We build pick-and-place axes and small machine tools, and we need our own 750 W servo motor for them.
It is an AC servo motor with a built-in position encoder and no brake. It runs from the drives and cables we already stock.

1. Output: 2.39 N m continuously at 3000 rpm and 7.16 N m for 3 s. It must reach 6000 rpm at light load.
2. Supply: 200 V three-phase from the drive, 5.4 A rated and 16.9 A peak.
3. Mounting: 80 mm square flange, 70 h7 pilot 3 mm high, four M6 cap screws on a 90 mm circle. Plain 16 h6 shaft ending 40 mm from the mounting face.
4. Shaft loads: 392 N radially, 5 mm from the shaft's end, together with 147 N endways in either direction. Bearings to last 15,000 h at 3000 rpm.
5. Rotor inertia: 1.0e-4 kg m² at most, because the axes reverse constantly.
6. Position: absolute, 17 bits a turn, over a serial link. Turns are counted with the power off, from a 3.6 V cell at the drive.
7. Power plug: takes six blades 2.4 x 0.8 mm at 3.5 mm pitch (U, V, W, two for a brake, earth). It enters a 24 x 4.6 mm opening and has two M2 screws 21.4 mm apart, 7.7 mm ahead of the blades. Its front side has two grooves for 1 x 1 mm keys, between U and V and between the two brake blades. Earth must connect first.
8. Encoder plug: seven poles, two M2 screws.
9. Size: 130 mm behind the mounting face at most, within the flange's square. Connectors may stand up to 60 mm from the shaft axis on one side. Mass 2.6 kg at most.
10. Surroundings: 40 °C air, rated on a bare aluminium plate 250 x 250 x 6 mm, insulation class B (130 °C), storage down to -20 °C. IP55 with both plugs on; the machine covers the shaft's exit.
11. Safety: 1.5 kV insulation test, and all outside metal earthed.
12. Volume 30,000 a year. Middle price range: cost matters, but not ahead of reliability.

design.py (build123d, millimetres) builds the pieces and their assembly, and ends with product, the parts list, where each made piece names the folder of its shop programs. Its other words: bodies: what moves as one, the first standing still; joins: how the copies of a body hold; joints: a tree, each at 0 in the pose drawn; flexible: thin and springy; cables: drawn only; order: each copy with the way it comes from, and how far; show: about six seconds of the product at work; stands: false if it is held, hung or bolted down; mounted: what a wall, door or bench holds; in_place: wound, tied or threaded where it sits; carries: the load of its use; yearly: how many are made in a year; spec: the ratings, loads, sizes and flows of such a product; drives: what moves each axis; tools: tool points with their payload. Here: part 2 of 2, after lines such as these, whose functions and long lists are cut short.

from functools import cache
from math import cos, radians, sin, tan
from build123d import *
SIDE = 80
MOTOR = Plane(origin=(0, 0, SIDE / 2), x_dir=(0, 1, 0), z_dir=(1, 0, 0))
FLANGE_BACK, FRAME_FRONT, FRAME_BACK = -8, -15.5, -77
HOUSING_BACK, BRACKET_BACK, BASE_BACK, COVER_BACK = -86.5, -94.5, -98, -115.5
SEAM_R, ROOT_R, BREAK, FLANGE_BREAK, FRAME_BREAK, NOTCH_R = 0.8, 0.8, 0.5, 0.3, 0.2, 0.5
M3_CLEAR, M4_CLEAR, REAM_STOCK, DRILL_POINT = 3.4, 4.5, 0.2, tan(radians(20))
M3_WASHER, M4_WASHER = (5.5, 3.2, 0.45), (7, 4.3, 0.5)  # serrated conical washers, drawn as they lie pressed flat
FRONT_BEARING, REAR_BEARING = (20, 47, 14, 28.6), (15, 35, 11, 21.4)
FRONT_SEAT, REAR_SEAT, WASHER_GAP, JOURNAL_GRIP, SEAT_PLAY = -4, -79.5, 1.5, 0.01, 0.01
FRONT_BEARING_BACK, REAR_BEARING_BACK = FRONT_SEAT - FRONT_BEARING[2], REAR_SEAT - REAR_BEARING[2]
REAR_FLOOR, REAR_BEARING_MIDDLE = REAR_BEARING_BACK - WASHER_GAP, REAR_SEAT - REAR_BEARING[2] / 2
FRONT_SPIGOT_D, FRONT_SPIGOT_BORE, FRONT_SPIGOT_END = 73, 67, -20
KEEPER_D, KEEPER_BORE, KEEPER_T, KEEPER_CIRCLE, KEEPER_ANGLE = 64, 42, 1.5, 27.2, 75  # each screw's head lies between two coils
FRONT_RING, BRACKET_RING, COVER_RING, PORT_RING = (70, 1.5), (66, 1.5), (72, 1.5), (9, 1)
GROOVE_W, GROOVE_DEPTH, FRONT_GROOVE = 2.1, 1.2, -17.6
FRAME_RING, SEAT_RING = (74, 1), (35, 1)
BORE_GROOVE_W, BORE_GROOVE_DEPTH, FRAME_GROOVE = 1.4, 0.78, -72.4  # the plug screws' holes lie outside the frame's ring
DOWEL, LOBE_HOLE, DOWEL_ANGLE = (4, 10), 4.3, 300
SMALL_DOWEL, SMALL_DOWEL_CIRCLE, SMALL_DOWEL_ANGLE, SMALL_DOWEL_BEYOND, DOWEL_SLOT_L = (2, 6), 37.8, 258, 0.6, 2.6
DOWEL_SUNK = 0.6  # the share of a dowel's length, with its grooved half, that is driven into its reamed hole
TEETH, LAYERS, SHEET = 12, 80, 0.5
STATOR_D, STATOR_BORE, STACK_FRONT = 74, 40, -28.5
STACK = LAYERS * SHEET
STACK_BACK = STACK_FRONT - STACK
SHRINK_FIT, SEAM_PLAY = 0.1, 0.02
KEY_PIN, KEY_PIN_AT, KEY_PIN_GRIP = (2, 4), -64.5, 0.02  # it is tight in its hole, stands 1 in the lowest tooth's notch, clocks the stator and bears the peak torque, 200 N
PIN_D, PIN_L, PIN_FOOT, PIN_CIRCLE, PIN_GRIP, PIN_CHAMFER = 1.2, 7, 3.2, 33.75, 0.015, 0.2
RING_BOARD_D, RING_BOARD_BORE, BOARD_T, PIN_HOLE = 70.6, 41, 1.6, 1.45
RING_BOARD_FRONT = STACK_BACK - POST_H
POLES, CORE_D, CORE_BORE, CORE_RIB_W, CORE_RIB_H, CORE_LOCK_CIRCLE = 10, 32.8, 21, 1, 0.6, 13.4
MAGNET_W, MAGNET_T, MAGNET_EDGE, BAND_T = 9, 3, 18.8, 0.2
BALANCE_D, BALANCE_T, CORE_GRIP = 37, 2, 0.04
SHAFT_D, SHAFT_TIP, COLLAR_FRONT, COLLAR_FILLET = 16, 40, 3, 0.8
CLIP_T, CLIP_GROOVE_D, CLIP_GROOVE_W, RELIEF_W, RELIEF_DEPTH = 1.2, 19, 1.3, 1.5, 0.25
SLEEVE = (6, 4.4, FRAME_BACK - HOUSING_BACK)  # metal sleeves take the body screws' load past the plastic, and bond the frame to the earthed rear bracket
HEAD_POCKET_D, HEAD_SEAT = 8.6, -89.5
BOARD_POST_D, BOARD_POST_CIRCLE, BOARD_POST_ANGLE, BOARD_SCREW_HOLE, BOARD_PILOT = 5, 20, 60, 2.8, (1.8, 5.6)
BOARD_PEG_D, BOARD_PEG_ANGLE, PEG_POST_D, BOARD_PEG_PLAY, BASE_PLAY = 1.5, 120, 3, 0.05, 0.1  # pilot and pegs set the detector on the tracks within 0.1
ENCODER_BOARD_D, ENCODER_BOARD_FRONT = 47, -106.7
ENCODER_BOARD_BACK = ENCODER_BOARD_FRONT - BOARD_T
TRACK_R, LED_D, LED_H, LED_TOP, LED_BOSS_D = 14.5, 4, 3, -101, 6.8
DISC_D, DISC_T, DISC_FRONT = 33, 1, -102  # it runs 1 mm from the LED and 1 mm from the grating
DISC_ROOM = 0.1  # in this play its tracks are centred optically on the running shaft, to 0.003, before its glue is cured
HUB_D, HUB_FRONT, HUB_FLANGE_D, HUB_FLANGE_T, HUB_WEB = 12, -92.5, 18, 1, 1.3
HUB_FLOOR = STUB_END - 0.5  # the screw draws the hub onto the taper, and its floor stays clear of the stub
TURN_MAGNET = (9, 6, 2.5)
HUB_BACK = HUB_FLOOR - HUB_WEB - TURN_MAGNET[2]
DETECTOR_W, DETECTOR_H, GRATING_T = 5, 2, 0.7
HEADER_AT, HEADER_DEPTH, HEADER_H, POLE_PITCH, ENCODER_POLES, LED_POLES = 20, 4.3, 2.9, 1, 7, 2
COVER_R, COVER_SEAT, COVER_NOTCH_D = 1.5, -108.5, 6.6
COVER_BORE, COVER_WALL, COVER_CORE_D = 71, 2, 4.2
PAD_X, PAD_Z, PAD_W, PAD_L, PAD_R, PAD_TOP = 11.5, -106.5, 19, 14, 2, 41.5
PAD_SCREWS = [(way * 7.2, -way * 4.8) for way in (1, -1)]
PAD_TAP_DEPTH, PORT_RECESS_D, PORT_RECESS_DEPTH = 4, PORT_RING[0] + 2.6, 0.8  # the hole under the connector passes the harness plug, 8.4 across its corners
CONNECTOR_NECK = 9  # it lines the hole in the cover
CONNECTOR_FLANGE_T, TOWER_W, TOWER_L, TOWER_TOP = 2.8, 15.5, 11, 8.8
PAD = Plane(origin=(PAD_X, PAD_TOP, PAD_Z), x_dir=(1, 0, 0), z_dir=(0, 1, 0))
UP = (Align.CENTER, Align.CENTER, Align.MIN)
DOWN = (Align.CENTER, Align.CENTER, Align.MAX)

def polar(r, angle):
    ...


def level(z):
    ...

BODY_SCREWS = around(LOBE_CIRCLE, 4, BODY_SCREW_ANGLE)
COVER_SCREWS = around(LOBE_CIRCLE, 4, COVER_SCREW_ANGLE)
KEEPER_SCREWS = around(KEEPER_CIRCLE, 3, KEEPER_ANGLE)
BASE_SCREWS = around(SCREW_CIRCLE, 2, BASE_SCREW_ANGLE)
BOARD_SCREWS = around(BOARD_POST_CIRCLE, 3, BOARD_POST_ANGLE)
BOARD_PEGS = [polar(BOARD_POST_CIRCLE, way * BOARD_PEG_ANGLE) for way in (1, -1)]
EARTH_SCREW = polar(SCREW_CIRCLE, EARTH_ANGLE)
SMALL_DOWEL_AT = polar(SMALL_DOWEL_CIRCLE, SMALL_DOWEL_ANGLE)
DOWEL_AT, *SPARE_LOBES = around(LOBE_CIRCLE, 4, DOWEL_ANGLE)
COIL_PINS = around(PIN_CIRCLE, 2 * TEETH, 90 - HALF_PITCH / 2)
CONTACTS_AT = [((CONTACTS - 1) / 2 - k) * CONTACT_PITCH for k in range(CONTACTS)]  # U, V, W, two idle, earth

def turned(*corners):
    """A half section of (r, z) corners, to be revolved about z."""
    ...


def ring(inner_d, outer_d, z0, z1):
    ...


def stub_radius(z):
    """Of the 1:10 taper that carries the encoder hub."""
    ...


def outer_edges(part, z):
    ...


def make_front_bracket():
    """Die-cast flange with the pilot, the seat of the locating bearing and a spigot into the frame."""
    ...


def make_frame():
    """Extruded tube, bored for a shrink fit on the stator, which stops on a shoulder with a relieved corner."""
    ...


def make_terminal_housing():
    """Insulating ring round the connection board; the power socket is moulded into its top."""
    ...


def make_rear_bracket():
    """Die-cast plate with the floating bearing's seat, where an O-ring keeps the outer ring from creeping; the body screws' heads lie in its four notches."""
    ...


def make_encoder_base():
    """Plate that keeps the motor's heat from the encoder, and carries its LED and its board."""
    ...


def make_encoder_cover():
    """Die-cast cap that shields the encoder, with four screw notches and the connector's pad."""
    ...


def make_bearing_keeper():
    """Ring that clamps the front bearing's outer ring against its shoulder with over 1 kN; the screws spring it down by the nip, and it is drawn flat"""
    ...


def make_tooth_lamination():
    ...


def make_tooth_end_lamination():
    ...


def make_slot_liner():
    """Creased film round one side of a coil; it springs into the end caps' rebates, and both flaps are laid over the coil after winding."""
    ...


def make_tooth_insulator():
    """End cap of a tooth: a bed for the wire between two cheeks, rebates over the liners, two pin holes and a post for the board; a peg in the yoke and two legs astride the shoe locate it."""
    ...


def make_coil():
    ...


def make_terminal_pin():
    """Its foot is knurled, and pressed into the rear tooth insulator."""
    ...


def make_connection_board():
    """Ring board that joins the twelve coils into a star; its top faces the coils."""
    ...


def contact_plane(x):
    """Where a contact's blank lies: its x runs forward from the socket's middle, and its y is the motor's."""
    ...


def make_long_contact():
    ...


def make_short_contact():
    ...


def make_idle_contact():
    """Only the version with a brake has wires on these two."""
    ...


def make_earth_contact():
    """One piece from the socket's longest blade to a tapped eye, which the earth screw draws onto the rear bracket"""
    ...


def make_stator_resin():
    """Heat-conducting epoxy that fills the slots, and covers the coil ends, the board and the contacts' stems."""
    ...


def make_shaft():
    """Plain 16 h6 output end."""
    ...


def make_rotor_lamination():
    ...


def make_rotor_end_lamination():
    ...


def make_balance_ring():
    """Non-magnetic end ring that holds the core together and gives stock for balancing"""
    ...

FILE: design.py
def magnet_section():
    """Slightly crowned, and nearly as thick at its edges as in its middle."""
    with BuildSketch() as sketch:
        with BuildLine():
            crown = ThreePointArc((-MAGNET_W / 2, MAGNET_EDGE), (0, CORE_D / 2 + MAGNET_T), (MAGNET_W / 2, MAGNET_EDGE))
            Polyline(crown @ 1, (MAGNET_W / 2, 0), (-MAGNET_W / 2, 0), crown @ 0)
        make_face()
        Circle(CORE_D / 2 + SEAM_PLAY, mode=Mode.SUBTRACT)
    return sketch.sketch


@cache
def make_magnet():
    with BuildPart() as part:
        extrude(magnet_section(), amount=STACK, dir=(0, 0, 1))
    return part.part


@cache
def make_rotor_band():
    """Glass tape and resin over the magnets, for 6000 rpm"""
    with BuildPart() as part:
        with BuildSketch():
            Circle(CORE_D / 2 + MAGNET_T + BAND_T)
            Circle(CORE_D / 2 + CORE_RIB_H + 0.1, mode=Mode.SUBTRACT)
            with PolarLocations(0, POLES):
                add(magnet_section(), mode=Mode.SUBTRACT)
        extrude(amount=STACK)
    return part.part


@cache
def make_encoder_hub():
    """Sits without play on the stub's taper, and carries the code disc on its flange and the turn magnet in its nose"""
    bore_r, web = stub_radius(HUB_FRONT - 0.3), HUB_FLOOR - HUB_WEB
    with BuildPart() as part:
        revolve(turned((bore_r + 0.3, HUB_FRONT), (HUB_D / 2, HUB_FRONT), (HUB_D / 2, DISC_FRONT + HUB_FLANGE_T), (HUB_FLANGE_D / 2, DISC_FRONT + HUB_FLANGE_T),
                       (HUB_FLANGE_D / 2, DISC_FRONT), (HUB_D / 2, DISC_FRONT), (HUB_D / 2, HUB_BACK + 0.3), (HUB_D / 2 - 0.3, HUB_BACK),
                       (TURN_MAGNET[0] / 2 + 0.05, HUB_BACK), (TURN_MAGNET[0] / 2 + 0.05, web), (M3_CLEAR / 2, web), (M3_CLEAR / 2, HUB_FLOOR),
                       (stub_radius(HUB_FLOOR), HUB_FLOOR), (bore_r, HUB_FRONT - 0.3)), Axis.Z)
    return part.part


@cache
def make_encoder_board():
    with BuildPart() as part:
        with BuildSketch():
            Circle(ENCODER_BOARD_D / 2)
            with Locations(*BOARD_SCREWS):
                Circle(BOARD_SCREW_HOLE / 2, mode=Mode.SUBTRACT)
            with Locations(*BOARD_PEGS):
                Circle((BOARD_PEG_D + BOARD_PEG_PLAY) / 2, mode=Mode.SUBTRACT)
        extrude(amount=BOARD_T)
    return part.part


# ---------------------------------------------------------------- bought parts


def washer(outer_d, inner_d, height):
    with BuildPart() as part:
        Cylinder(outer_d / 2, height, align=UP)
        Hole(inner_d / 2)
    return part.part


def ball_track(bearing):
    """Radius of the ball circle, and of a ball."""
    return (bearing[0] + bearing[1]) / 4, (bearing[1] - bearing[0]) * 0.125


def make_inner_ring(bearing):
    (bore, _, width, shoulder), (track_r, ball_r) = bearing, ball_track(bearing)
    with BuildPart() as part:
        add(washer(shoulder, bore, width))
        chamfer(part.edges().filter_by(GeomType.CIRCLE).group_by(SortBy.RADIUS)[0], BREAK)
        with Locations(level(width / 2)):
            Torus(track_r, ball_r + 0.04, mode=Mode.SUBTRACT)
    return part.part


def make_outer_ring(bearing):
    (bore, outside, width, shoulder), (track_r, ball_r) = bearing, ball_track(bearing)
    with BuildPart() as part:
        add(washer(outside, shoulder + 0.4, width))
        chamfer(part.edges().filter_by(GeomType.CIRCLE).group_by(SortBy.RADIUS)[-1], BREAK)
        for z in (0, width - 0.3):
            revolve(ring(shoulder, outside + bore - shoulder + 2, z, z + 0.3), Axis.Z, mode=Mode.SUBTRACT)
        with Locations(level(width / 2)):
            Torus(track_r, ball_r)
    return part.part


def make_circlip():
    """DIN 471, for a 20 shaft."""
    with BuildPart() as part:
        with BuildSketch():
            with Locations((0, -0.5)):
                Circle(CLIP_GROOVE_D / 2 + 2.1)
            with Locations((0, 11.4)):
                RectangleRounded(9.6, 4.2, 1.8)
                with GridLocations(5.6, 0, 2, 1):
                    Circle(1, mode=Mode.SUBTRACT)
                Rectangle(1.6, 8, mode=Mode.SUBTRACT)
            Circle(CLIP_GROOVE_D / 2, mode=Mode.SUBTRACT)
        extrude(amount=CLIP_T)
    return part.part


def make_wave_washer():
    """Three waves that press on the rear bearing's outer ring; 2.6 high when free, and drawn 0.2 higher than their gap"""
    inner_r, outer_r, thick, steps = 14.3, REAR_BEARING[1] / 2 - 0.3, 0.5, 12
    rise = (WASHER_GAP + 0.2 - thick) / 2
    with BuildPart() as wave:
        for k in range(steps + 1):
            with BuildSketch(Plane.XZ.rotated((0, 0, 120 * k / steps))), Locations((inner_r, rise * (1 - cos(radians(360 * k / steps))))):
                Rectangle(outer_r - inner_r, thick, align=(Align.MIN, Align.MIN))
        loft()
    with BuildPart() as part:
        with PolarLocations(0, 3):
            add(wave.part)
    return part.part


def make_o_ring(size, stretch=0.0):
    with BuildPart() as part:
        Torus((size[0] + stretch + size[1]) / 2, size[1] / 2)
    return part.part


def make_dowel(size):
    with BuildPart() as part:
        Cylinder(size[0] / 2, size[1], align=UP)
        chamfer(part.edges().filter_by(GeomType.CIRCLE), size[0] / 10)
    return part.part


def make_screw(d, length, head_d, head_h, key, domed=False):
    """A screw with a hexagon socket; the head stands on z = 0."""
    with BuildPart() as part:
        crown = [(head_d / 2, head_h * 0.15), (head_d * 0.4, head_h * 0.65), (head_d / 4, head_h)] if domed else [(head_d / 2, head_h * 0.9), (head_d * 0.45, head_h)]
        revolve(turned((0, -length), (d * 0.38, -length), (d / 2, d * 0.12 - length), (d / 2, 0), (head_d / 2, 0), *crown, (0, head_h)), Axis.Z)
        with BuildSketch(level(head_h)):
            RegularPolygon(key / 2, 6, major_radius=False)
        extrude(amount=-head_h * 0.55, mode=Mode.SUBTRACT)
    return part.part


def make_pan_screw(d, length, head_d, head_h, point=0.24):
    """A pan head with a cross recess."""
    with BuildPart() as part:
        revolve(turned((0, -length), (max(d / 2 - point, 0.2), -length), (d / 2, point - length), (d / 2, 0), (head_d / 2, 0), (head_d / 2, head_h / 2), (head_d * 0.3, head_h), (0, head_h)), Axis.Z)
        with BuildSketch(level(head_h)):
            Rectangle(d * 0.9, d / 4)
            Rectangle(d / 4, d * 0.9)
        extrude(amount=-head_h / 2, mode=Mode.SUBTRACT)
    return part.part


def make_led():
    """Lensed can with two side leads; it shines along +z."""
    with BuildPart() as part:
        Cylinder(LED_D / 2, LED_H, align=UP)
        fillet(part.edges().sort_by(Axis.Z)[-1], 1.2)
        with Locations((0, 0, 0.4)), GridLocations(1.4, 0, 2, 1):
            Box(0.4, LED_D, 0.4, align=(Align.CENTER, Align.MIN, Align.MIN))
    return part.part


def make_block(width, height):
    with BuildPart() as part:
        Box(width, width, height, align=UP)
    return part.part


def make_header(poles):
    """Side-entry socket with its mouth toward +x and two key slots in its roof."""
    depth, width, height = HEADER_DEPTH, (poles + 2) * POLE_PITCH, HEADER_H
    with BuildPart() as part:
        Box(depth, width, height, align=UP)
        with Locations((1, 0, 0.5)):
            Box(depth, width - 1, height - 1, align=UP, mode=Mode.SUBTRACT)
            with GridLocations(0, width - 2, 1, 2):
                Box(depth, 0.8, height, align=UP, mode=Mode.SUBTRACT)
    return part.part


def make_plug(poles):
    depth, width, height = HEADER_DEPTH, (poles + 2) * POLE_PITCH, HEADER_H
    with BuildPart() as part:
        with Locations((1 - depth / 2, 0, 0.5)):
            Box(depth + 0.7, width - 1, height - 1, align=(Align.MIN, Align.CENTER, Align.MIN))
            with GridLocations(0, width - 2, 1, 2):
                Box(depth + 0.7, 0.7, height - 0.5, align=(Align.MIN, Align.CENTER, Align.MIN))
    return part.part


def make_encoder_connector():
    """Seven-pole panel socket: a flange, and a tower with two M2 bushes for the cable plug."""
    bushes = [(-x * 0.83, y * 0.8) for x, y in PAD_SCREWS]
    with BuildPart() as part:
        with BuildSketch():
            RectangleRounded(PAD_W, PAD_L, PAD_R)
            with Locations(*PAD_SCREWS):
                Circle(1.1, mode=Mode.SUBTRACT)
        extrude(amount=CONNECTOR_FLANGE_T)
        chamfer(outer_edges(part, CONNECTOR_FLANGE_T), 0.25)
        with BuildSketch(level(CONNECTOR_FLANGE_T)):
            RectangleRounded(TOWER_W, TOWER_L, 1.5)
            with Locations(*PAD_SCREWS):
                Circle(2.3, mode=Mode.SUBTRACT)
        extrude(amount=TOWER_TOP - CONNECTOR_FLANGE_T)
        with BuildSketch(level(TOWER_TOP)):
            RectangleRounded(TOWER_W - 2, TOWER_L - 2, 1)
            with Locations(*PAD_SCREWS):
                Circle(3.3, mode=Mode.SUBTRACT)
            with Locations(*bushes):
                Circle(2.2, mode=Mode.SUBTRACT)
                Circle(0.8)
            with Locations((0, -1.1)), GridLocations(2, 0, 4, 1):
                Circle(0.3, mode=Mode.SUBTRACT)
            with Locations((0, 1.1)), GridLocations(2, 0, 3, 1):
                Circle(0.3, mode=Mode.SUBTRACT)
        extrude(amount=-4.5, mode=Mode.SUBTRACT)
        with BuildSketch(level(TOWER_TOP)), Locations(*bushes):
            Circle(1.6)
            Circle(0.8, mode=Mode.SUBTRACT)
        extrude(amount=0.3)
        Cylinder(PORT_RING[0] / 2 - 0.1, CONNECTOR_NECK, align=DOWN)
    return part.part


def at(z, x=0, y=0, turn=0):
    """A place in the motor's frame, upright along the shaft."""
    return MOTOR.location * Location((x, y, z), (0, 0, turn))


def back(z, x=0, y=0, turn=0):
    """A place in the motor's frame, upside down."""
    return at(z, x, y, turn) * Rotation(180, 0, 0)


if __name__ == "__main__":
    teeth = [k * 360 / TEETH for k in range(TEETH)]
    stack_middle, flip, pad = STACK_FRONT - STACK / 2, Rotation(0, 180, 0), at(0) * PAD.location
    body_screw, cover_screw = make_screw(4, 80, 7, 4, 3), make_screw(3, 20, 5.5, 3, 2.5)
    button_screw, connector_screw = make_screw(3, 8, 5.7, 1.65, 2, domed=True), make_pan_screw(2, 6, 4, 1.6)
    board_screw, bracket_ring, dowel = make_pan_screw(2.2, 6.5, 4.2, 1.8, point=1.8), make_o_ring(BRACKET_RING), make_dowel(DOWEL)
    sunk, m3_washer, m4_washer, sleeve = GROOVE_DEPTH / 2, washer(*M3_WASHER), washer(*M4_WASHER), washer(*SLEEVE)
    assembly = Compound(children=[
        at(0) * make_front_bracket(),  # Front bracket-1
        at(0) * make_frame(),  # Frame-1
        at(0) * make_terminal_housing(),  # Terminal housing-1
        at(0) * make_rear_bracket(),  # Rear bracket-1
        at(0) * make_encoder_base(),  # Encoder base-1
        at(0) * make_encoder_cover(),  # Encoder cover-1
        *[at(STACK_FRONT - SHEET, turn=a) * make_tooth_end_lamination() for a in teeth],  # Tooth end lamination
        *[at(STACK_FRONT - (k + 1) * SHEET, turn=a) * make_tooth_lamination() for a in teeth for k in range(1, LAYERS)],  # Tooth lamination
        at(KEY_PIN_AT, 0, -SIDE / 2) * Rotation(-90, 0, 0) * make_dowel(KEY_PIN),  # Key pin-1
        *[at(stack_middle, turn=a) * side * make_slot_liner() for a in teeth for side in (Location(), flip)],  # Slot liner
        *[at(stack_middle, turn=a) * side * Pos(Z=STACK / 2) * make_tooth_insulator() for a in teeth for side in (Location(), flip)],  # Tooth insulator
        *[back(STACK_BACK - PIN_FOOT, x, y) * make_terminal_pin() for x, y in COIL_PINS],  # Terminal pin
        *[at(stack_middle, turn=a) * make_coil() for a in teeth],  # Coil
        at(RING_BOARD_FRONT - BOARD_T) * make_connection_board(),  # Connection board-1
        *[at(0) * contact_plane(x).location * make_short_contact() for x in CONTACTS_AT[:3:2]],  # Short contact
        at(0) * contact_plane(CONTACTS_AT[1]).location * make_long_contact(),  # Long contact-1
        *[at(0) * contact_plane(x).location * make_idle_contact() for x in CONTACTS_AT[3:5]],  # Idle contact
        at(0) * contact_plane(CONTACTS_AT[-1]).location * make_earth_contact(),  # Earth contact-1
        at(0) * make_stator_resin(),  # Stator resin-1
        at(0) * make_shaft(),  # Shaft-1
        at(STACK_FRONT - SHEET) * make_rotor_end_lamination(),  # Rotor end lamination-1
        *[at(STACK_FRONT - (k + 1) * SHEET) * make_rotor_lamination() for k in range(1, LAYERS)],  # Rotor lamination
        *[at(z) * make_balance_ring() for z in (STACK_FRONT, STACK_BACK - BALANCE_T)],  # Balance ring
        *[at(STACK_BACK, turn=k * 360 / POLES) * make_magnet() for k in range(POLES)],  # Magnet
        at(STACK_BACK) * make_rotor_band(),  # Rotor band-1
        at(FRONT_BEARING_BACK) * make_inner_ring(FRONT_BEARING),  # Front bearing inner ring-1
        at(FRONT_BEARING_BACK) * make_outer_ring(FRONT_BEARING),  # Front bearing outer ring-1
        at(REAR_BEARING_BACK) * make_inner_ring(REAR_BEARING),  # Rear bearing inner ring-1
        at(REAR_BEARING_BACK) * make_outer_ring(REAR_BEARING),  # Rear bearing outer ring-1
        at(FRONT_SEAT) * make_circlip(),  # Circlip-1
        at(REAR_FLOOR) * make_wave_washer(),  # Wave washer-1
        at(FRONT_BEARING_BACK - KEEPER_T) * make_bearing_keeper(),  # Bearing keeper-1
        *[back(FRONT_BEARING_BACK - KEEPER_T, x, y) * button_screw for x, y in KEEPER_SCREWS],  # Keeper screw
        *[at(HOUSING_BACK, x, y) * sleeve for x, y in BODY_SCREWS],  # Screw sleeve
        *[back(HEAD_SEAT, x, y) * m4_washer for x, y in BODY_SCREWS],  # Body washer
        *[back(HEAD_SEAT - M4_WASHER[2], x, y) * body_screw for x, y in BODY_SCREWS],  # Body screw
        at(FRAME_FRONT - DOWEL[1] * (1 - DOWEL_SUNK), *DOWEL_AT) * dowel,  # Dowel-1
        at(FRAME_BACK - DOWEL[1] * DOWEL_SUNK, *DOWEL_AT) * dowel,  # Dowel-2
        at(HOUSING_BACK - SMALL_DOWEL[1] * DOWEL_SUNK, *SMALL_DOWEL_AT) * make_dowel(SMALL_DOWEL),  # Small dowel-1
        at(FRONT_GROOVE) * make_o_ring(FRONT_RING, FRONT_SPIGOT_D - GROOVE_DEPTH - sum(FRONT_RING)),  # Front O-ring-1
        at(FRAME_GROOVE) * make_o_ring(FRAME_RING, BORE_GROOVE_DEPTH - FRAME_RING[1]),  # Frame O-ring-1
        at(REAR_BEARING_MIDDLE) * make_o_ring(SEAT_RING, BORE_GROOVE_DEPTH - SEAT_RING[1]),  # Seat O-ring-1
        *[at(z) * bracket_ring for z in (HOUSING_BACK - sunk, BRACKET_BACK + sunk)],  # Bracket O-ring
        at(BASE_BACK + sunk) * make_o_ring(COVER_RING, 0.4),  # Cover O-ring-1
        pad * Pos(Z=-PORT_RECESS_DEPTH / 2) * make_o_ring(PORT_RING, 0.2),  # Connector O-ring-1
        back(BRACKET_BACK, *EARTH_SCREW) * m3_washer,  # Earth washer-1
        back(BRACKET_BACK - M3_WASHER[2], *EARTH_SCREW) * make_screw(3, 12, 5.7, 1.65, 2, domed=True),  # Earth screw-1
        *[back(BASE_BACK, x, y) * button_screw for x, y in BASE_SCREWS],  # Base screw
        at(0) * make_encoder_hub(),  # Encoder hub-1
        back(HUB_FLOOR - HUB_WEB) * button_screw,  # Hub screw-1
        back(DISC_FRONT) * washer(DISC_D, HUB_D + DISC_ROOM, DISC_T),  # Code disc-1
        at(HUB_BACK) * washer(*TURN_MAGNET),  # Turn magnet-1
        back(LED_TOP + LED_H, 0, -TRACK_R) * make_led(),  # Infrared LED-1
        back(ENCODER_BOARD_FRONT) * make_encoder_board(),  # Encoder board-1
        at(ENCODER_BOARD_FRONT, 0, -TRACK_R) * make_block(DETECTOR_W, DETECTOR_H),  # Photodiode array-1
        at(ENCODER_BOARD_FRONT + DETECTOR_H, 0, -TRACK_R) * make_block(DETECTOR_W, GRATING_T),  # Grating-1
        back(ENCODER_BOARD_BACK, HEADER_AT) * make_header(ENCODER_POLES),  # Header-1
        back(ENCODER_BOARD_BACK, HEADER_AT) * make_plug(ENCODER_POLES),  # Harness plug-1
        back(ENCODER_BOARD_BACK, 0, -HEADER_AT, turn=-90) * make_header(LED_POLES),  # LED header-1
        back(ENCODER_BOARD_BACK, 0, -HEADER_AT, turn=-90) * make_plug(LED_POLES),  # LED plug-1
        *[back(ENCODER_BOARD_BACK, x, y) * board_screw for x, y in BOARD_SCREWS],  # Board screw
        pad * make_encoder_connector(),  # Encoder connector-1
        *[pad * Pos(x, y, CONNECTOR_FLANGE_T) * connector_screw for x, y in PAD_SCREWS],  # Connector screw
        *[back(COVER_SEAT, x, y) * m3_washer for x, y in COVER_SCREWS],  # Cover washer
        *[back(COVER_SEAT - M3_WASHER[2], x, y) * cover_screw for x, y in COVER_SCREWS],  # Cover screw
    ])


# ---------------------------------------------------------------- product


def copies(name, count, first=1):
    return [f"{name}-{k}" for k in range(first, first + count)]


def point(x, y, z):
    return [round(v, 2) for v in MOTOR.from_local_coords((x, y, z))]


def put(names, way, travel):
    return {"put": [names] if isinstance(names, str) else names, "from": list(way), "travel": travel}


def made(name, material, finish, **more):
    return {name: {"folder": name.lower().replace(" ", "_"), "material": material, "finish": finish, **more}}


def radial(angle):
    return [0, *(round(v, 4) for v in polar(1, angle))]


def lead(d, finish, *stations):
    """A wire through stations of (place, heading) in the motor's frame."""
    return {"d": d, "finish": finish, "through": [["housing", point(*place), [way[2], way[0], way[1]]] for place, way in stations]}


FRONT, REAR, ABOVE, BELOW = (1, 0, 0), (-1, 0, 0), (0, 0, 1), (0, 0, -1)
STACKS = [[f"Tooth end lamination-{k + 1}", *copies("Tooth lamination", LAYERS - 1, 1 + k * (LAYERS - 1))] for k in range(TEETH)]
CORE, MAGNETS = ["Rotor end lamination-1", *copies("Rotor lamination", LAYERS - 1)], copies("Magnet", POLES)
PHASE_CONTACTS = ["Short contact-1", "Long contact-1", "Short contact-2"]
POWER_CONTACTS, SLEEVES = [*PHASE_CONTACTS, *copies("Idle contact", 2), "Earth contact-1"], copies("Screw sleeve", 4)
WELD_LAYERS = range(LAYERS // 8, LAYERS, LAYERS // 4)
BLACK, MATT_BLACK = "#16181a paint", "#1e2022 plastic"


def interlocks(pack):
    return [[a, b, "press"] for a, b in zip(pack, pack[1:])]


def stacking(name, pack):
    """The die does this: each stroke presses a sheet onto the last, and the pack leaves the press in one piece."""
    return {"group": name, "steps": [{"put": pack[:1]}, *(put(sheet, REAR, 2) for sheet in pack[1:])]}


def tooth_joins(k):
    """The laminations interlock, each seam has four laser spot welds, and the wire ends are soldered to their pins."""
    stack, coil = STACKS[k], f"Coil-{k + 1}"
    pins, (front_cap, rear_cap) = copies("Terminal pin", 2, 2 * k + 1), copies("Tooth insulator", 2, 2 * k + 1)
    return [*interlocks(stack),
            *([stack[n], STACKS[k - 1][n], "weld"] for n in WELD_LAYERS),
            *([coil, name, "tie"] for name in (front_cap, rear_cap, *copies("Slot liner", 2, 2 * k + 1))),
            *([pin, other, how] for pin in pins for other, how in ((rear_cap, "press"), (coil, "solder"), ("Connection board-1", "solder"))),
            [coil, "Stator resin-1", "glue"], [stack[-1], "Stator resin-1", "glue"]]  # the resin bonds to all that it wets


def tooth_steps(k):
    angle, (front_cap, rear_cap) = k * 360 / TEETH, copies("Tooth insulator", 2, 2 * k + 1)
    liners = copies("Slot liner", 2, 2 * k + 1)
    return {"group": f"tooth {k + 1}", "steps": [
        {"put": [f"@tooth pack {k + 1}"]}, put(front_cap, FRONT, 5), put(rear_cap, REAR, 5), put(copies("Terminal pin", 2, 2 * k + 1), REAR, 6),
        put(liners[0], radial(angle), 8), put(liners[1], radial(angle + 180), 8),
        {"put": [f"Coil-{k + 1}"], "in_place": "wound"}]}


def harness_wire(k, finish):
    """From pole k of the plug into the encoder connector, in a loop behind the board that lets the cover be laid aside"""
    aside, plug_z, loop_z = (k - ENCODER_POLES // 2) * POLE_PITCH, ENCODER_BOARD_BACK - HEADER_H / 2, COVER_BACK + COVER_WALL + 1
    loop = [(HEADER_AT + HEADER_DEPTH / 2 + 1.7, 0, plug_z, 0), (30, -7, plug_z, 270), (20, -20, loop_z + 1, 210), (3, -21, loop_z, 160),
            (-8, -5, loop_z, 90), (1, 8, loop_z, 35), (PAD_X - 1, 19, loop_z, 75)]
    stations = [((x + polar(aside, way + 90)[0], y + polar(aside, way + 90)[1], z), (*polar(1, way), 0)) for x, y, z, way in loop]
    dx, dz = polar(1.6 * bool(k), 60 * k)
    return lead(0.8, finish, *stations, ((PAD_X + dx, PAD_TOP - CONNECTOR_NECK, PAD_Z + dz), (0, 1, 0)))


def led_wire(way, finish):
    """From the LED round the board's edge into its plug, with slack for a finger"""
    x, plug_z, lead_z, turn_y = way * POLE_PITCH / 2, ENCODER_BOARD_BACK - HEADER_H / 2, LED_TOP + LED_H - 0.6, -ENCODER_BOARD_D / 2 - 6.5
    return lead(0.6, finish, ((way * 0.7, -TRACK_R - LED_D, lead_z), (0, -1, 0)), ((x, turn_y, (lead_z + plug_z) / 2), (0, 0, -1)),
                ((x, -HEADER_AT - HEADER_DEPTH / 2 - 1.7, plug_z), (0, 1, 0)))


product = {
    "name": "AC servo motor, 750 W, 80 mm flange",
    "yearly": 30000,
    "pieces": {
        **made("Front bracket", "aluminium A380", BLACK),
        **made("Frame", "aluminium 6061-T6", BLACK),
        **made("Terminal housing", "PPS-GF40", MATT_BLACK),
        **made("Rear bracket", "aluminium A380", BLACK),
        **made("Encoder base", "PPS-GF40", MATT_BLACK),
        **made("Encoder cover", "aluminium A380", BLACK),
        **made("Tooth lamination", "electrical steel M400-50A", "steel"),
        **made("Tooth end lamination", "electrical steel M400-50A", "steel"),
        **made("Slot liner", "PET", "white plastic", set=True),
        **made("Tooth insulator", "PBT-GF30 V0", "#e6dfc8 plastic"),
        **made("Terminal pin", "brass C260", "tin"),
        **made("Connection board", "FR4", "green plastic"),
        **made("Short contact", "brass C260", "tin"),
        **made("Long contact", "brass C260", "tin"),
        **made("Idle contact", "brass C260", "tin"),
        **made("Earth contact", "brass C260", "tin"),
        **made("Shaft", "steel C45", "steel"),
        **made("Rotor lamination", "electrical steel M400-50A", "steel"),
        **made("Rotor end lamination", "electrical steel M400-50A", "steel"),
        **made("Balance ring", "brass C260", "brass"),
        **made("Bearing keeper", "steel DC01", "zinc steel"),
        **made("Encoder hub", "aluminium 6061-T6", "aluminium"),
        **made("Encoder board", "FR4", "green plastic"),
        # Wire, resin and tape are bought by weight and take their shapes in the motor
        "Coil": {"bought": "enamelled copper winding wire 0.63 mm, grade 2, class F, 70 turns", "material": "copper", "finish": "copper", "grams": 23},
        "Stator resin": {"bought": "heat-conducting epoxy potting resin, class F", "material": "epoxy", "finish": "#8a6a3c plastic", "grams": 68},
        "Magnet": {"bought": "NdFeB arc magnet N45SH 40 x 9 x 3, nickel-plated", "material": "NdFeB", "finish": "nickel", "grams": 8.1},
        "Rotor band": {"bought": "glass-fibre banding tape with epoxy, 0.2 mm", "material": "glass fibre", "finish": "#d9cf9f plastic", "grams": 4.5},
        # Both bearings are 2Z, C3 and greased for life
        "Front bearing inner ring": {"bought": "BEARING 6204", "grams": 36},
        "Front bearing outer ring": {"bought": "BEARING 6204", "grams": 70},
        "Rear bearing inner ring": {"bought": "BEARING 6202", "grams": 15},
        "Rear bearing outer ring": {"bought": "BEARING 6202", "grams": 30},
        "Circlip": {"bought": "circlip DIN 471 20 x 1.2", "material": "spring steel", "finish": "blackened steel", "flexible": True, "grams": 1.3},

        "Wave washer": {"bought": "wave spring washer 28.6 x 34.4 x 0.5 for a 6202 bearing, 2.6 free, 105 N at 1.5", "material": "spring steel", "finish": "blackened steel", "flexible": True, "grams": 1.13},
        # The keeper, base, hub and connector screws come with a threadlocking patch, and the others with their washers captive
        "Keeper screw": {"bought": "ISO7380 M3x8"},
        "Body screw": {"bought": "ISO4762 M4x80", "finish": "blackened steel"},  # class 12.9, tightened to 2 N m: 2.5 kN, of which 1.1 kN is left at -20 C
        "Screw sleeve": {"bought": "knurled aluminium compression limiter for M4, 6 x 4.4 x 9.5", "material": "aluminium 6061-T6", "finish": "aluminium", "grams": 0.33},
        "Body washer": {"bought": "serrated safety washer Schnorr S 4", "material": "spring steel", "finish": "blackened steel", "grams": 0.09},
        "Dowel": {"bought": "half-length grooved pin DIN 1472 4 x 10", "material": "steel", "finish": "steel", "grams": 1},
        "Small dowel": {"bought": "half-length grooved pin DIN 1472 2 x 6", "material": "steel", "finish": "steel", "grams": 0.15},
        "Key pin": {"bought": "ISO2338 2x4"},
        "Front O-ring": {"bought": "ORING 70x1.5", "material": "rubber NBR"},
        "Frame O-ring": {"bought": "ORING 74x1", "material": "rubber NBR"},
        "Seat O-ring": {"bought": "ORING 35x1", "material": "rubber NBR"},
        "Bracket O-ring": {"bought": "ORING 66x1.5", "material": "rubber NBR"},
        "Cover O-ring": {"bought": "ORING 72x1.5", "material": "rubber NBR"},
        "Connector O-ring": {"bought": "ORING 9x1", "material": "rubber NBR"},
        "Earth screw": {"bought": "ISO7380 M3x12"},  # tightened to 0.5 N m: 0.8 kN, a third of what the 1.8 of thread in the eye bear
        "Earth washer": {"bought": "serrated safety washer Schnorr S 3", "material": "spring steel", "finish": "blackened steel", "grams": 0.05},
        "Base screw": {"bought": "ISO7380 M3x8"},
        "Hub screw": {"bought": "ISO7380 M3x8", "material": "stainless 304", "finish": "steel"},  # not magnetic, since its head lies in the turn magnet
        "Code disc": {"bought": "glass code disc 33 x 12.1 x 1, three Nonius tracks, 256 periods", "material": "glass", "finish": "clear", "grams": 1.9},
        "Turn magnet": {"bought": "ring magnet 9 x 6 x 2.5, magnetised across", "material": "NdFeB", "finish": "nickel", "grams": 0.7},
        "Infrared LED": {"bought": "infrared encoder LED 850 nm 20 mA with lens and leads", "finish": "chrome", "grams": 0.2},
        "Photodiode array": {"bought": "photodiode array for a 33 mm Nonius disc, 3.3 V", "finish": "black plastic", "grams": 0.3},
        "Grating": {"bought": "glass index grating 5 x 5 x 0.7", "material": "glass", "finish": "clear", "grams": 0.1},
        "Header": {"bought": "header to the JST SM07B-SRSS-TB pattern, 7 poles, 1 A, 105 C", "finish": "#e6dfc8 plastic", "grams": 0.2},
        "Harness plug": {"bought": "plug to the JST SHR-07V-S pattern, 7 poles, keyed, 1 A, 105 C", "finish": "white plastic", "grams": 0.1},
        "LED header": {"bought": "header to the JST SM02B-SRSS-TB pattern, 2 poles, 1 A, 105 C", "finish": "#e6dfc8 plastic", "grams": 0.1},
        "LED plug": {"bought": "plug to the JST SHR-02V-S pattern, 2 poles, keyed, 1 A, 105 C", "finish": "white plastic", "grams": 0.05},
        "Board screw": {"bought": "TAPPING 2.2x6.5"},
        "Encoder connector": {"bought": "panel connector for an encoder, 7 poles, 1 A, IP65", "material": "PBT-GF30 V0", "finish": MATT_BLACK, "grams": 3},
        "Connector screw": {"bought": "ISO7045 M2x6", "finish": "blackened steel"},
        "Cover screw": {"bought": "ISO4762 M3x20", "finish": "blackened steel"},
        "Cover washer": {"bought": "serrated safety washer Schnorr S 3", "material": "spring steel", "finish": "blackened steel", "grams": 0.05},
    },
    "bodies": {
        "housing": ["Front bracket-1"],
        "rotor": ["Shaft-1", *CORE, *copies("Balance ring", 2), *MAGNETS, "Rotor band-1", "Front bearing inner ring-1", "Rear bearing inner ring-1",
                  "Circlip-1", "Encoder hub-1", "Hub screw-1", "Code disc-1", "Turn magnet-1"],
    },
    "joins": [
        *(join for k in range(TEETH) for join in tooth_joins(k)),
        ["Stator resin-1", "Frame-1", "glue"], ["Stator resin-1", "Terminal housing-1", "glue"], ["Key pin-1", "Frame-1", "press"],
        *([name, "Terminal housing-1", "glue"] for name in POWER_CONTACTS), *([name, "Connection board-1", "solder"] for name in PHASE_CONTACTS),
        *([name, "Terminal housing-1", "press"] for name in SLEEVES),
        *interlocks(CORE),
        *([name, "Shaft-1", "press"] for name in (*CORE, *copies("Balance ring", 2), "Front bearing inner ring-1", "Rear bearing inner ring-1")),
        # Each magnet is bonded to the edges of all 80 layers of the core, which carry its torque
        *([name, other, "glue"] for name in MAGNETS for other in (*copies("Balance ring", 2), "Rotor band-1")),
        ["Circlip-1", "Shaft-1", "snap"],
        ["Dowel-1", "Front bracket-1", "press"], ["Dowel-2", "Terminal housing-1", "press"], ["Small dowel-1", "Rear bracket-1", "press"],
        ["Code disc-1", "Encoder hub-1", "glue"], ["Turn magnet-1", "Encoder hub-1", "glue"], ["Infrared LED-1", "Encoder base-1", "glue"],
        ["Photodiode array-1", "Encoder board-1", "solder"], ["Grating-1", "Photodiode array-1", "glue"],
        ["Header-1", "Encoder board-1", "solder"], ["LED header-1", "Encoder board-1", "solder"],
        ["Harness plug-1", "Header-1", "press"], ["LED plug-1", "LED header-1", "press"],  # keyed plugs that their friction locks hold, and a hand pulls out
    ],
    "joints": [{"name": "shaft", "type": "hinge", "on": "housing", "moves": "rotor", "at": point(0, 0, FRONT_SEAT), "axis": [1, 0, 0]}],
    "drives": [{"joint": "shaft", "by": ["Coil-1", "Magnet-1"], "rated": 2.39, "peak": 7.16, "speed": 36000, "brake": False}],
    "tools": [{"on": "Shaft-1", "at": point(0, 0, SHAFT_TIP - 5), "payload_kg": 40}],  # a motor has no payload: this is its rated radial load, 392 N
    # Rails, all from the separate drive, which has the fuses and the overload trip, and whose stop circuit cuts the phases and shorts them:
    #   U, V, W: 200 V, 5.4 A rated, 16.9 A for 3 s; keyed power socket, 2.4 x 0.8 blades, connection board, terminal pins, coils in star
    #   earth: the sixth blade, screwed to the rear bracket; four clamped sleeves bond the frame with the core, and body and cover screws the flange and the cover
    #   5 V, 0.2 A (red, black): encoder connector, harness, header, encoder board; the board feeds the LED through a plug and two wires
    #   3.6 V battery, 20 uA at most (orange, brown): the same way, through a resistor and a diode that keep the cell from being charged, to the turn counter
    #   position: RS-485 pair (blue, white), clamped by a TVS array at the header, and shield (green), the same way back to the drive's encoder input
    #   There is no brake, fan or winding sensor; the two blades between W and earth are idle.
    "cables": [
        *(harness_wire(k, f"{colour} plastic") for k, colour in enumerate(("red", "black", "orange", "brown", "blue", "white", "green"))),
        led_wire(-1, "red plastic"), led_wire(1, "black plastic"),
    ],
    "order": [
        *(stacking(f"tooth pack {k + 1}", pack) for k, pack in enumerate(STACKS)), stacking("rotor pack", CORE),
        *(tooth_steps(k) for k in range(TEETH)),
        {"group": "socket", "steps": [{"put": ["Terminal housing-1"]}, put(POWER_CONTACTS, BELOW, 10), put(SLEEVES, REAR, 12), put("Dowel-2", FRONT, 8)]},
        {"group": "frame", "steps": [{"put": ["Frame-1"]}, put("Key pin-1", BELOW, 6)]},
        # The teeth are all alike, so any notch may take the key pin; the board is then set on with its three holes under the socket
        {"group": "stator", "steps": [
            {"put": ["@tooth 1"]}, *(put(f"@tooth {k + 1}", FRONT, 60) for k in range(1, TEETH)),
            put("@frame", FRONT, 60), put("Frame O-ring-1", REAR, 8), put("Connection board-1", REAR, 6), put("@socket", REAR, 12),
            {"put": ["Stator resin-1"], "in_place": "poured"}]},  # poured in a mould whose mandrel keeps the bore free
        {"group": "rotor", "steps": [
            {"put": ["Shaft-1"]}, put("Balance ring-1", REAR, 76), put("@rotor pack", REAR, 74), put("Balance ring-2", REAR, 35),
            *(put(name, radial(90 + k * 360 / POLES), 6) for k, name in enumerate(MAGNETS)), {"put": ["Rotor band-1"], "in_place": "wound"},
            put(["Front bearing inner ring-1", "Front bearing outer ring-1"], FRONT, 60), put("Circlip-1", FRONT, 46),
            put(["Rear bearing inner ring-1", "Rear bearing outer ring-1"], REAR, 24)]},
        {"group": "rear end", "steps": [
            {"put": ["Rear bracket-1"]}, put("Small dowel-1", FRONT, 6), put("Wave washer-1", FRONT, 15), put("Seat O-ring-1", FRONT, 8), put("Bracket O-ring-1", FRONT, 10)]},
        {"group": "hub", "steps": [{"put": ["Encoder hub-1"]}, put("Turn magnet-1", REAR, 4)]},
        {"group": "board", "steps": [
            {"put": ["Encoder board-1"]}, put("Photodiode array-1", FRONT, 4), put("Grating-1", FRONT, 4), put(["Header-1", "LED header-1"], REAR, 4)]},
        # The connector comes with its harness made up, and the plug goes through the cover's hole ahead of it
        {"group": "cover", "steps": [
            {"put": ["Encoder cover-1"]}, put("Connector O-ring-1", ABOVE, 4), put("Encoder connector-1", ABOVE, 12), put(copies("Connector screw", 2), ABOVE, 14)]},
        {"put": ["Front bracket-1"]}, put("Dowel-1", REAR, 8), put("Front O-ring-1", REAR, 6),
        put("@rotor", REAR, 62), put("Bearing keeper-1", REAR, 85), put(copies("Keeper screw", 3), REAR, 12),
        put("@stator", REAR, 90), put("@rear end", REAR, 24), put(copies("Body washer", 4), REAR, 8), put(copies("Body screw", 4), REAR, 86),
        put("Earth washer-1", REAR, 8), put("Earth screw-1", REAR, 16),
        put("Bracket O-ring-2", REAR, 8), put("Encoder base-1", REAR, 8), put(copies("Base screw", 2), REAR, 16), put("Infrared LED-1", REAR, 6),
        # The disc goes on after the hub is tight: the shaft turns under a camera, the disc is nudged until its tracks run true, and its glue is cured by light
        put("@hub", REAR, 16), put("Hub screw-1", REAR, 14), put("Code disc-1", REAR, 8),
        put("@board", REAR, 6), put(copies("Board screw", 3), REAR, 10), put("LED plug-1", BELOW, 6),
        put("Cover O-ring-1", REAR, 14), put("Harness plug-1", (0, 1, 0), 6), put("@cover", REAR, 18), put(copies("Cover washer", 4), REAR, 10), put(copies("Cover screw", 4), REAR, 28),
    ],
    "show": [{"move": {"shaft": 90}, "seconds": 1}, {"move": {"shaft": -90}, "seconds": 1},
             {"move": {"shaft": 1080}, "seconds": 2.5, "steady": True}, {"move": {"shaft": 0}, "seconds": 1.5}],
    "stands": False,
    "mounted": ["Front bracket-1"],
    "carries": [{"on": ["Shaft-1"], "newtons": 392}, {"on": ["Shaft-1"], "newtons": 147, "way": [-1, 0, 0]}],
    "spec": {
        "size": [155.5, 80, 91], "grams": 2300, "volts": 200, "watts": 750,
        "ip": 55,  # with both plugs on, and except at the shaft: this version has no oil seal, and the driven machine covers that gap
        "mates": [["Front bracket-1", "PCD 90"]],
        "loads": [{"joint": "shaft", "newton_metres": 7.16}, {"on": "Shaft-1", "newtons": 392, "way": [0, 0, -1], "at": point(0, 0, SHAFT_TIP - 5)}],
    },
}
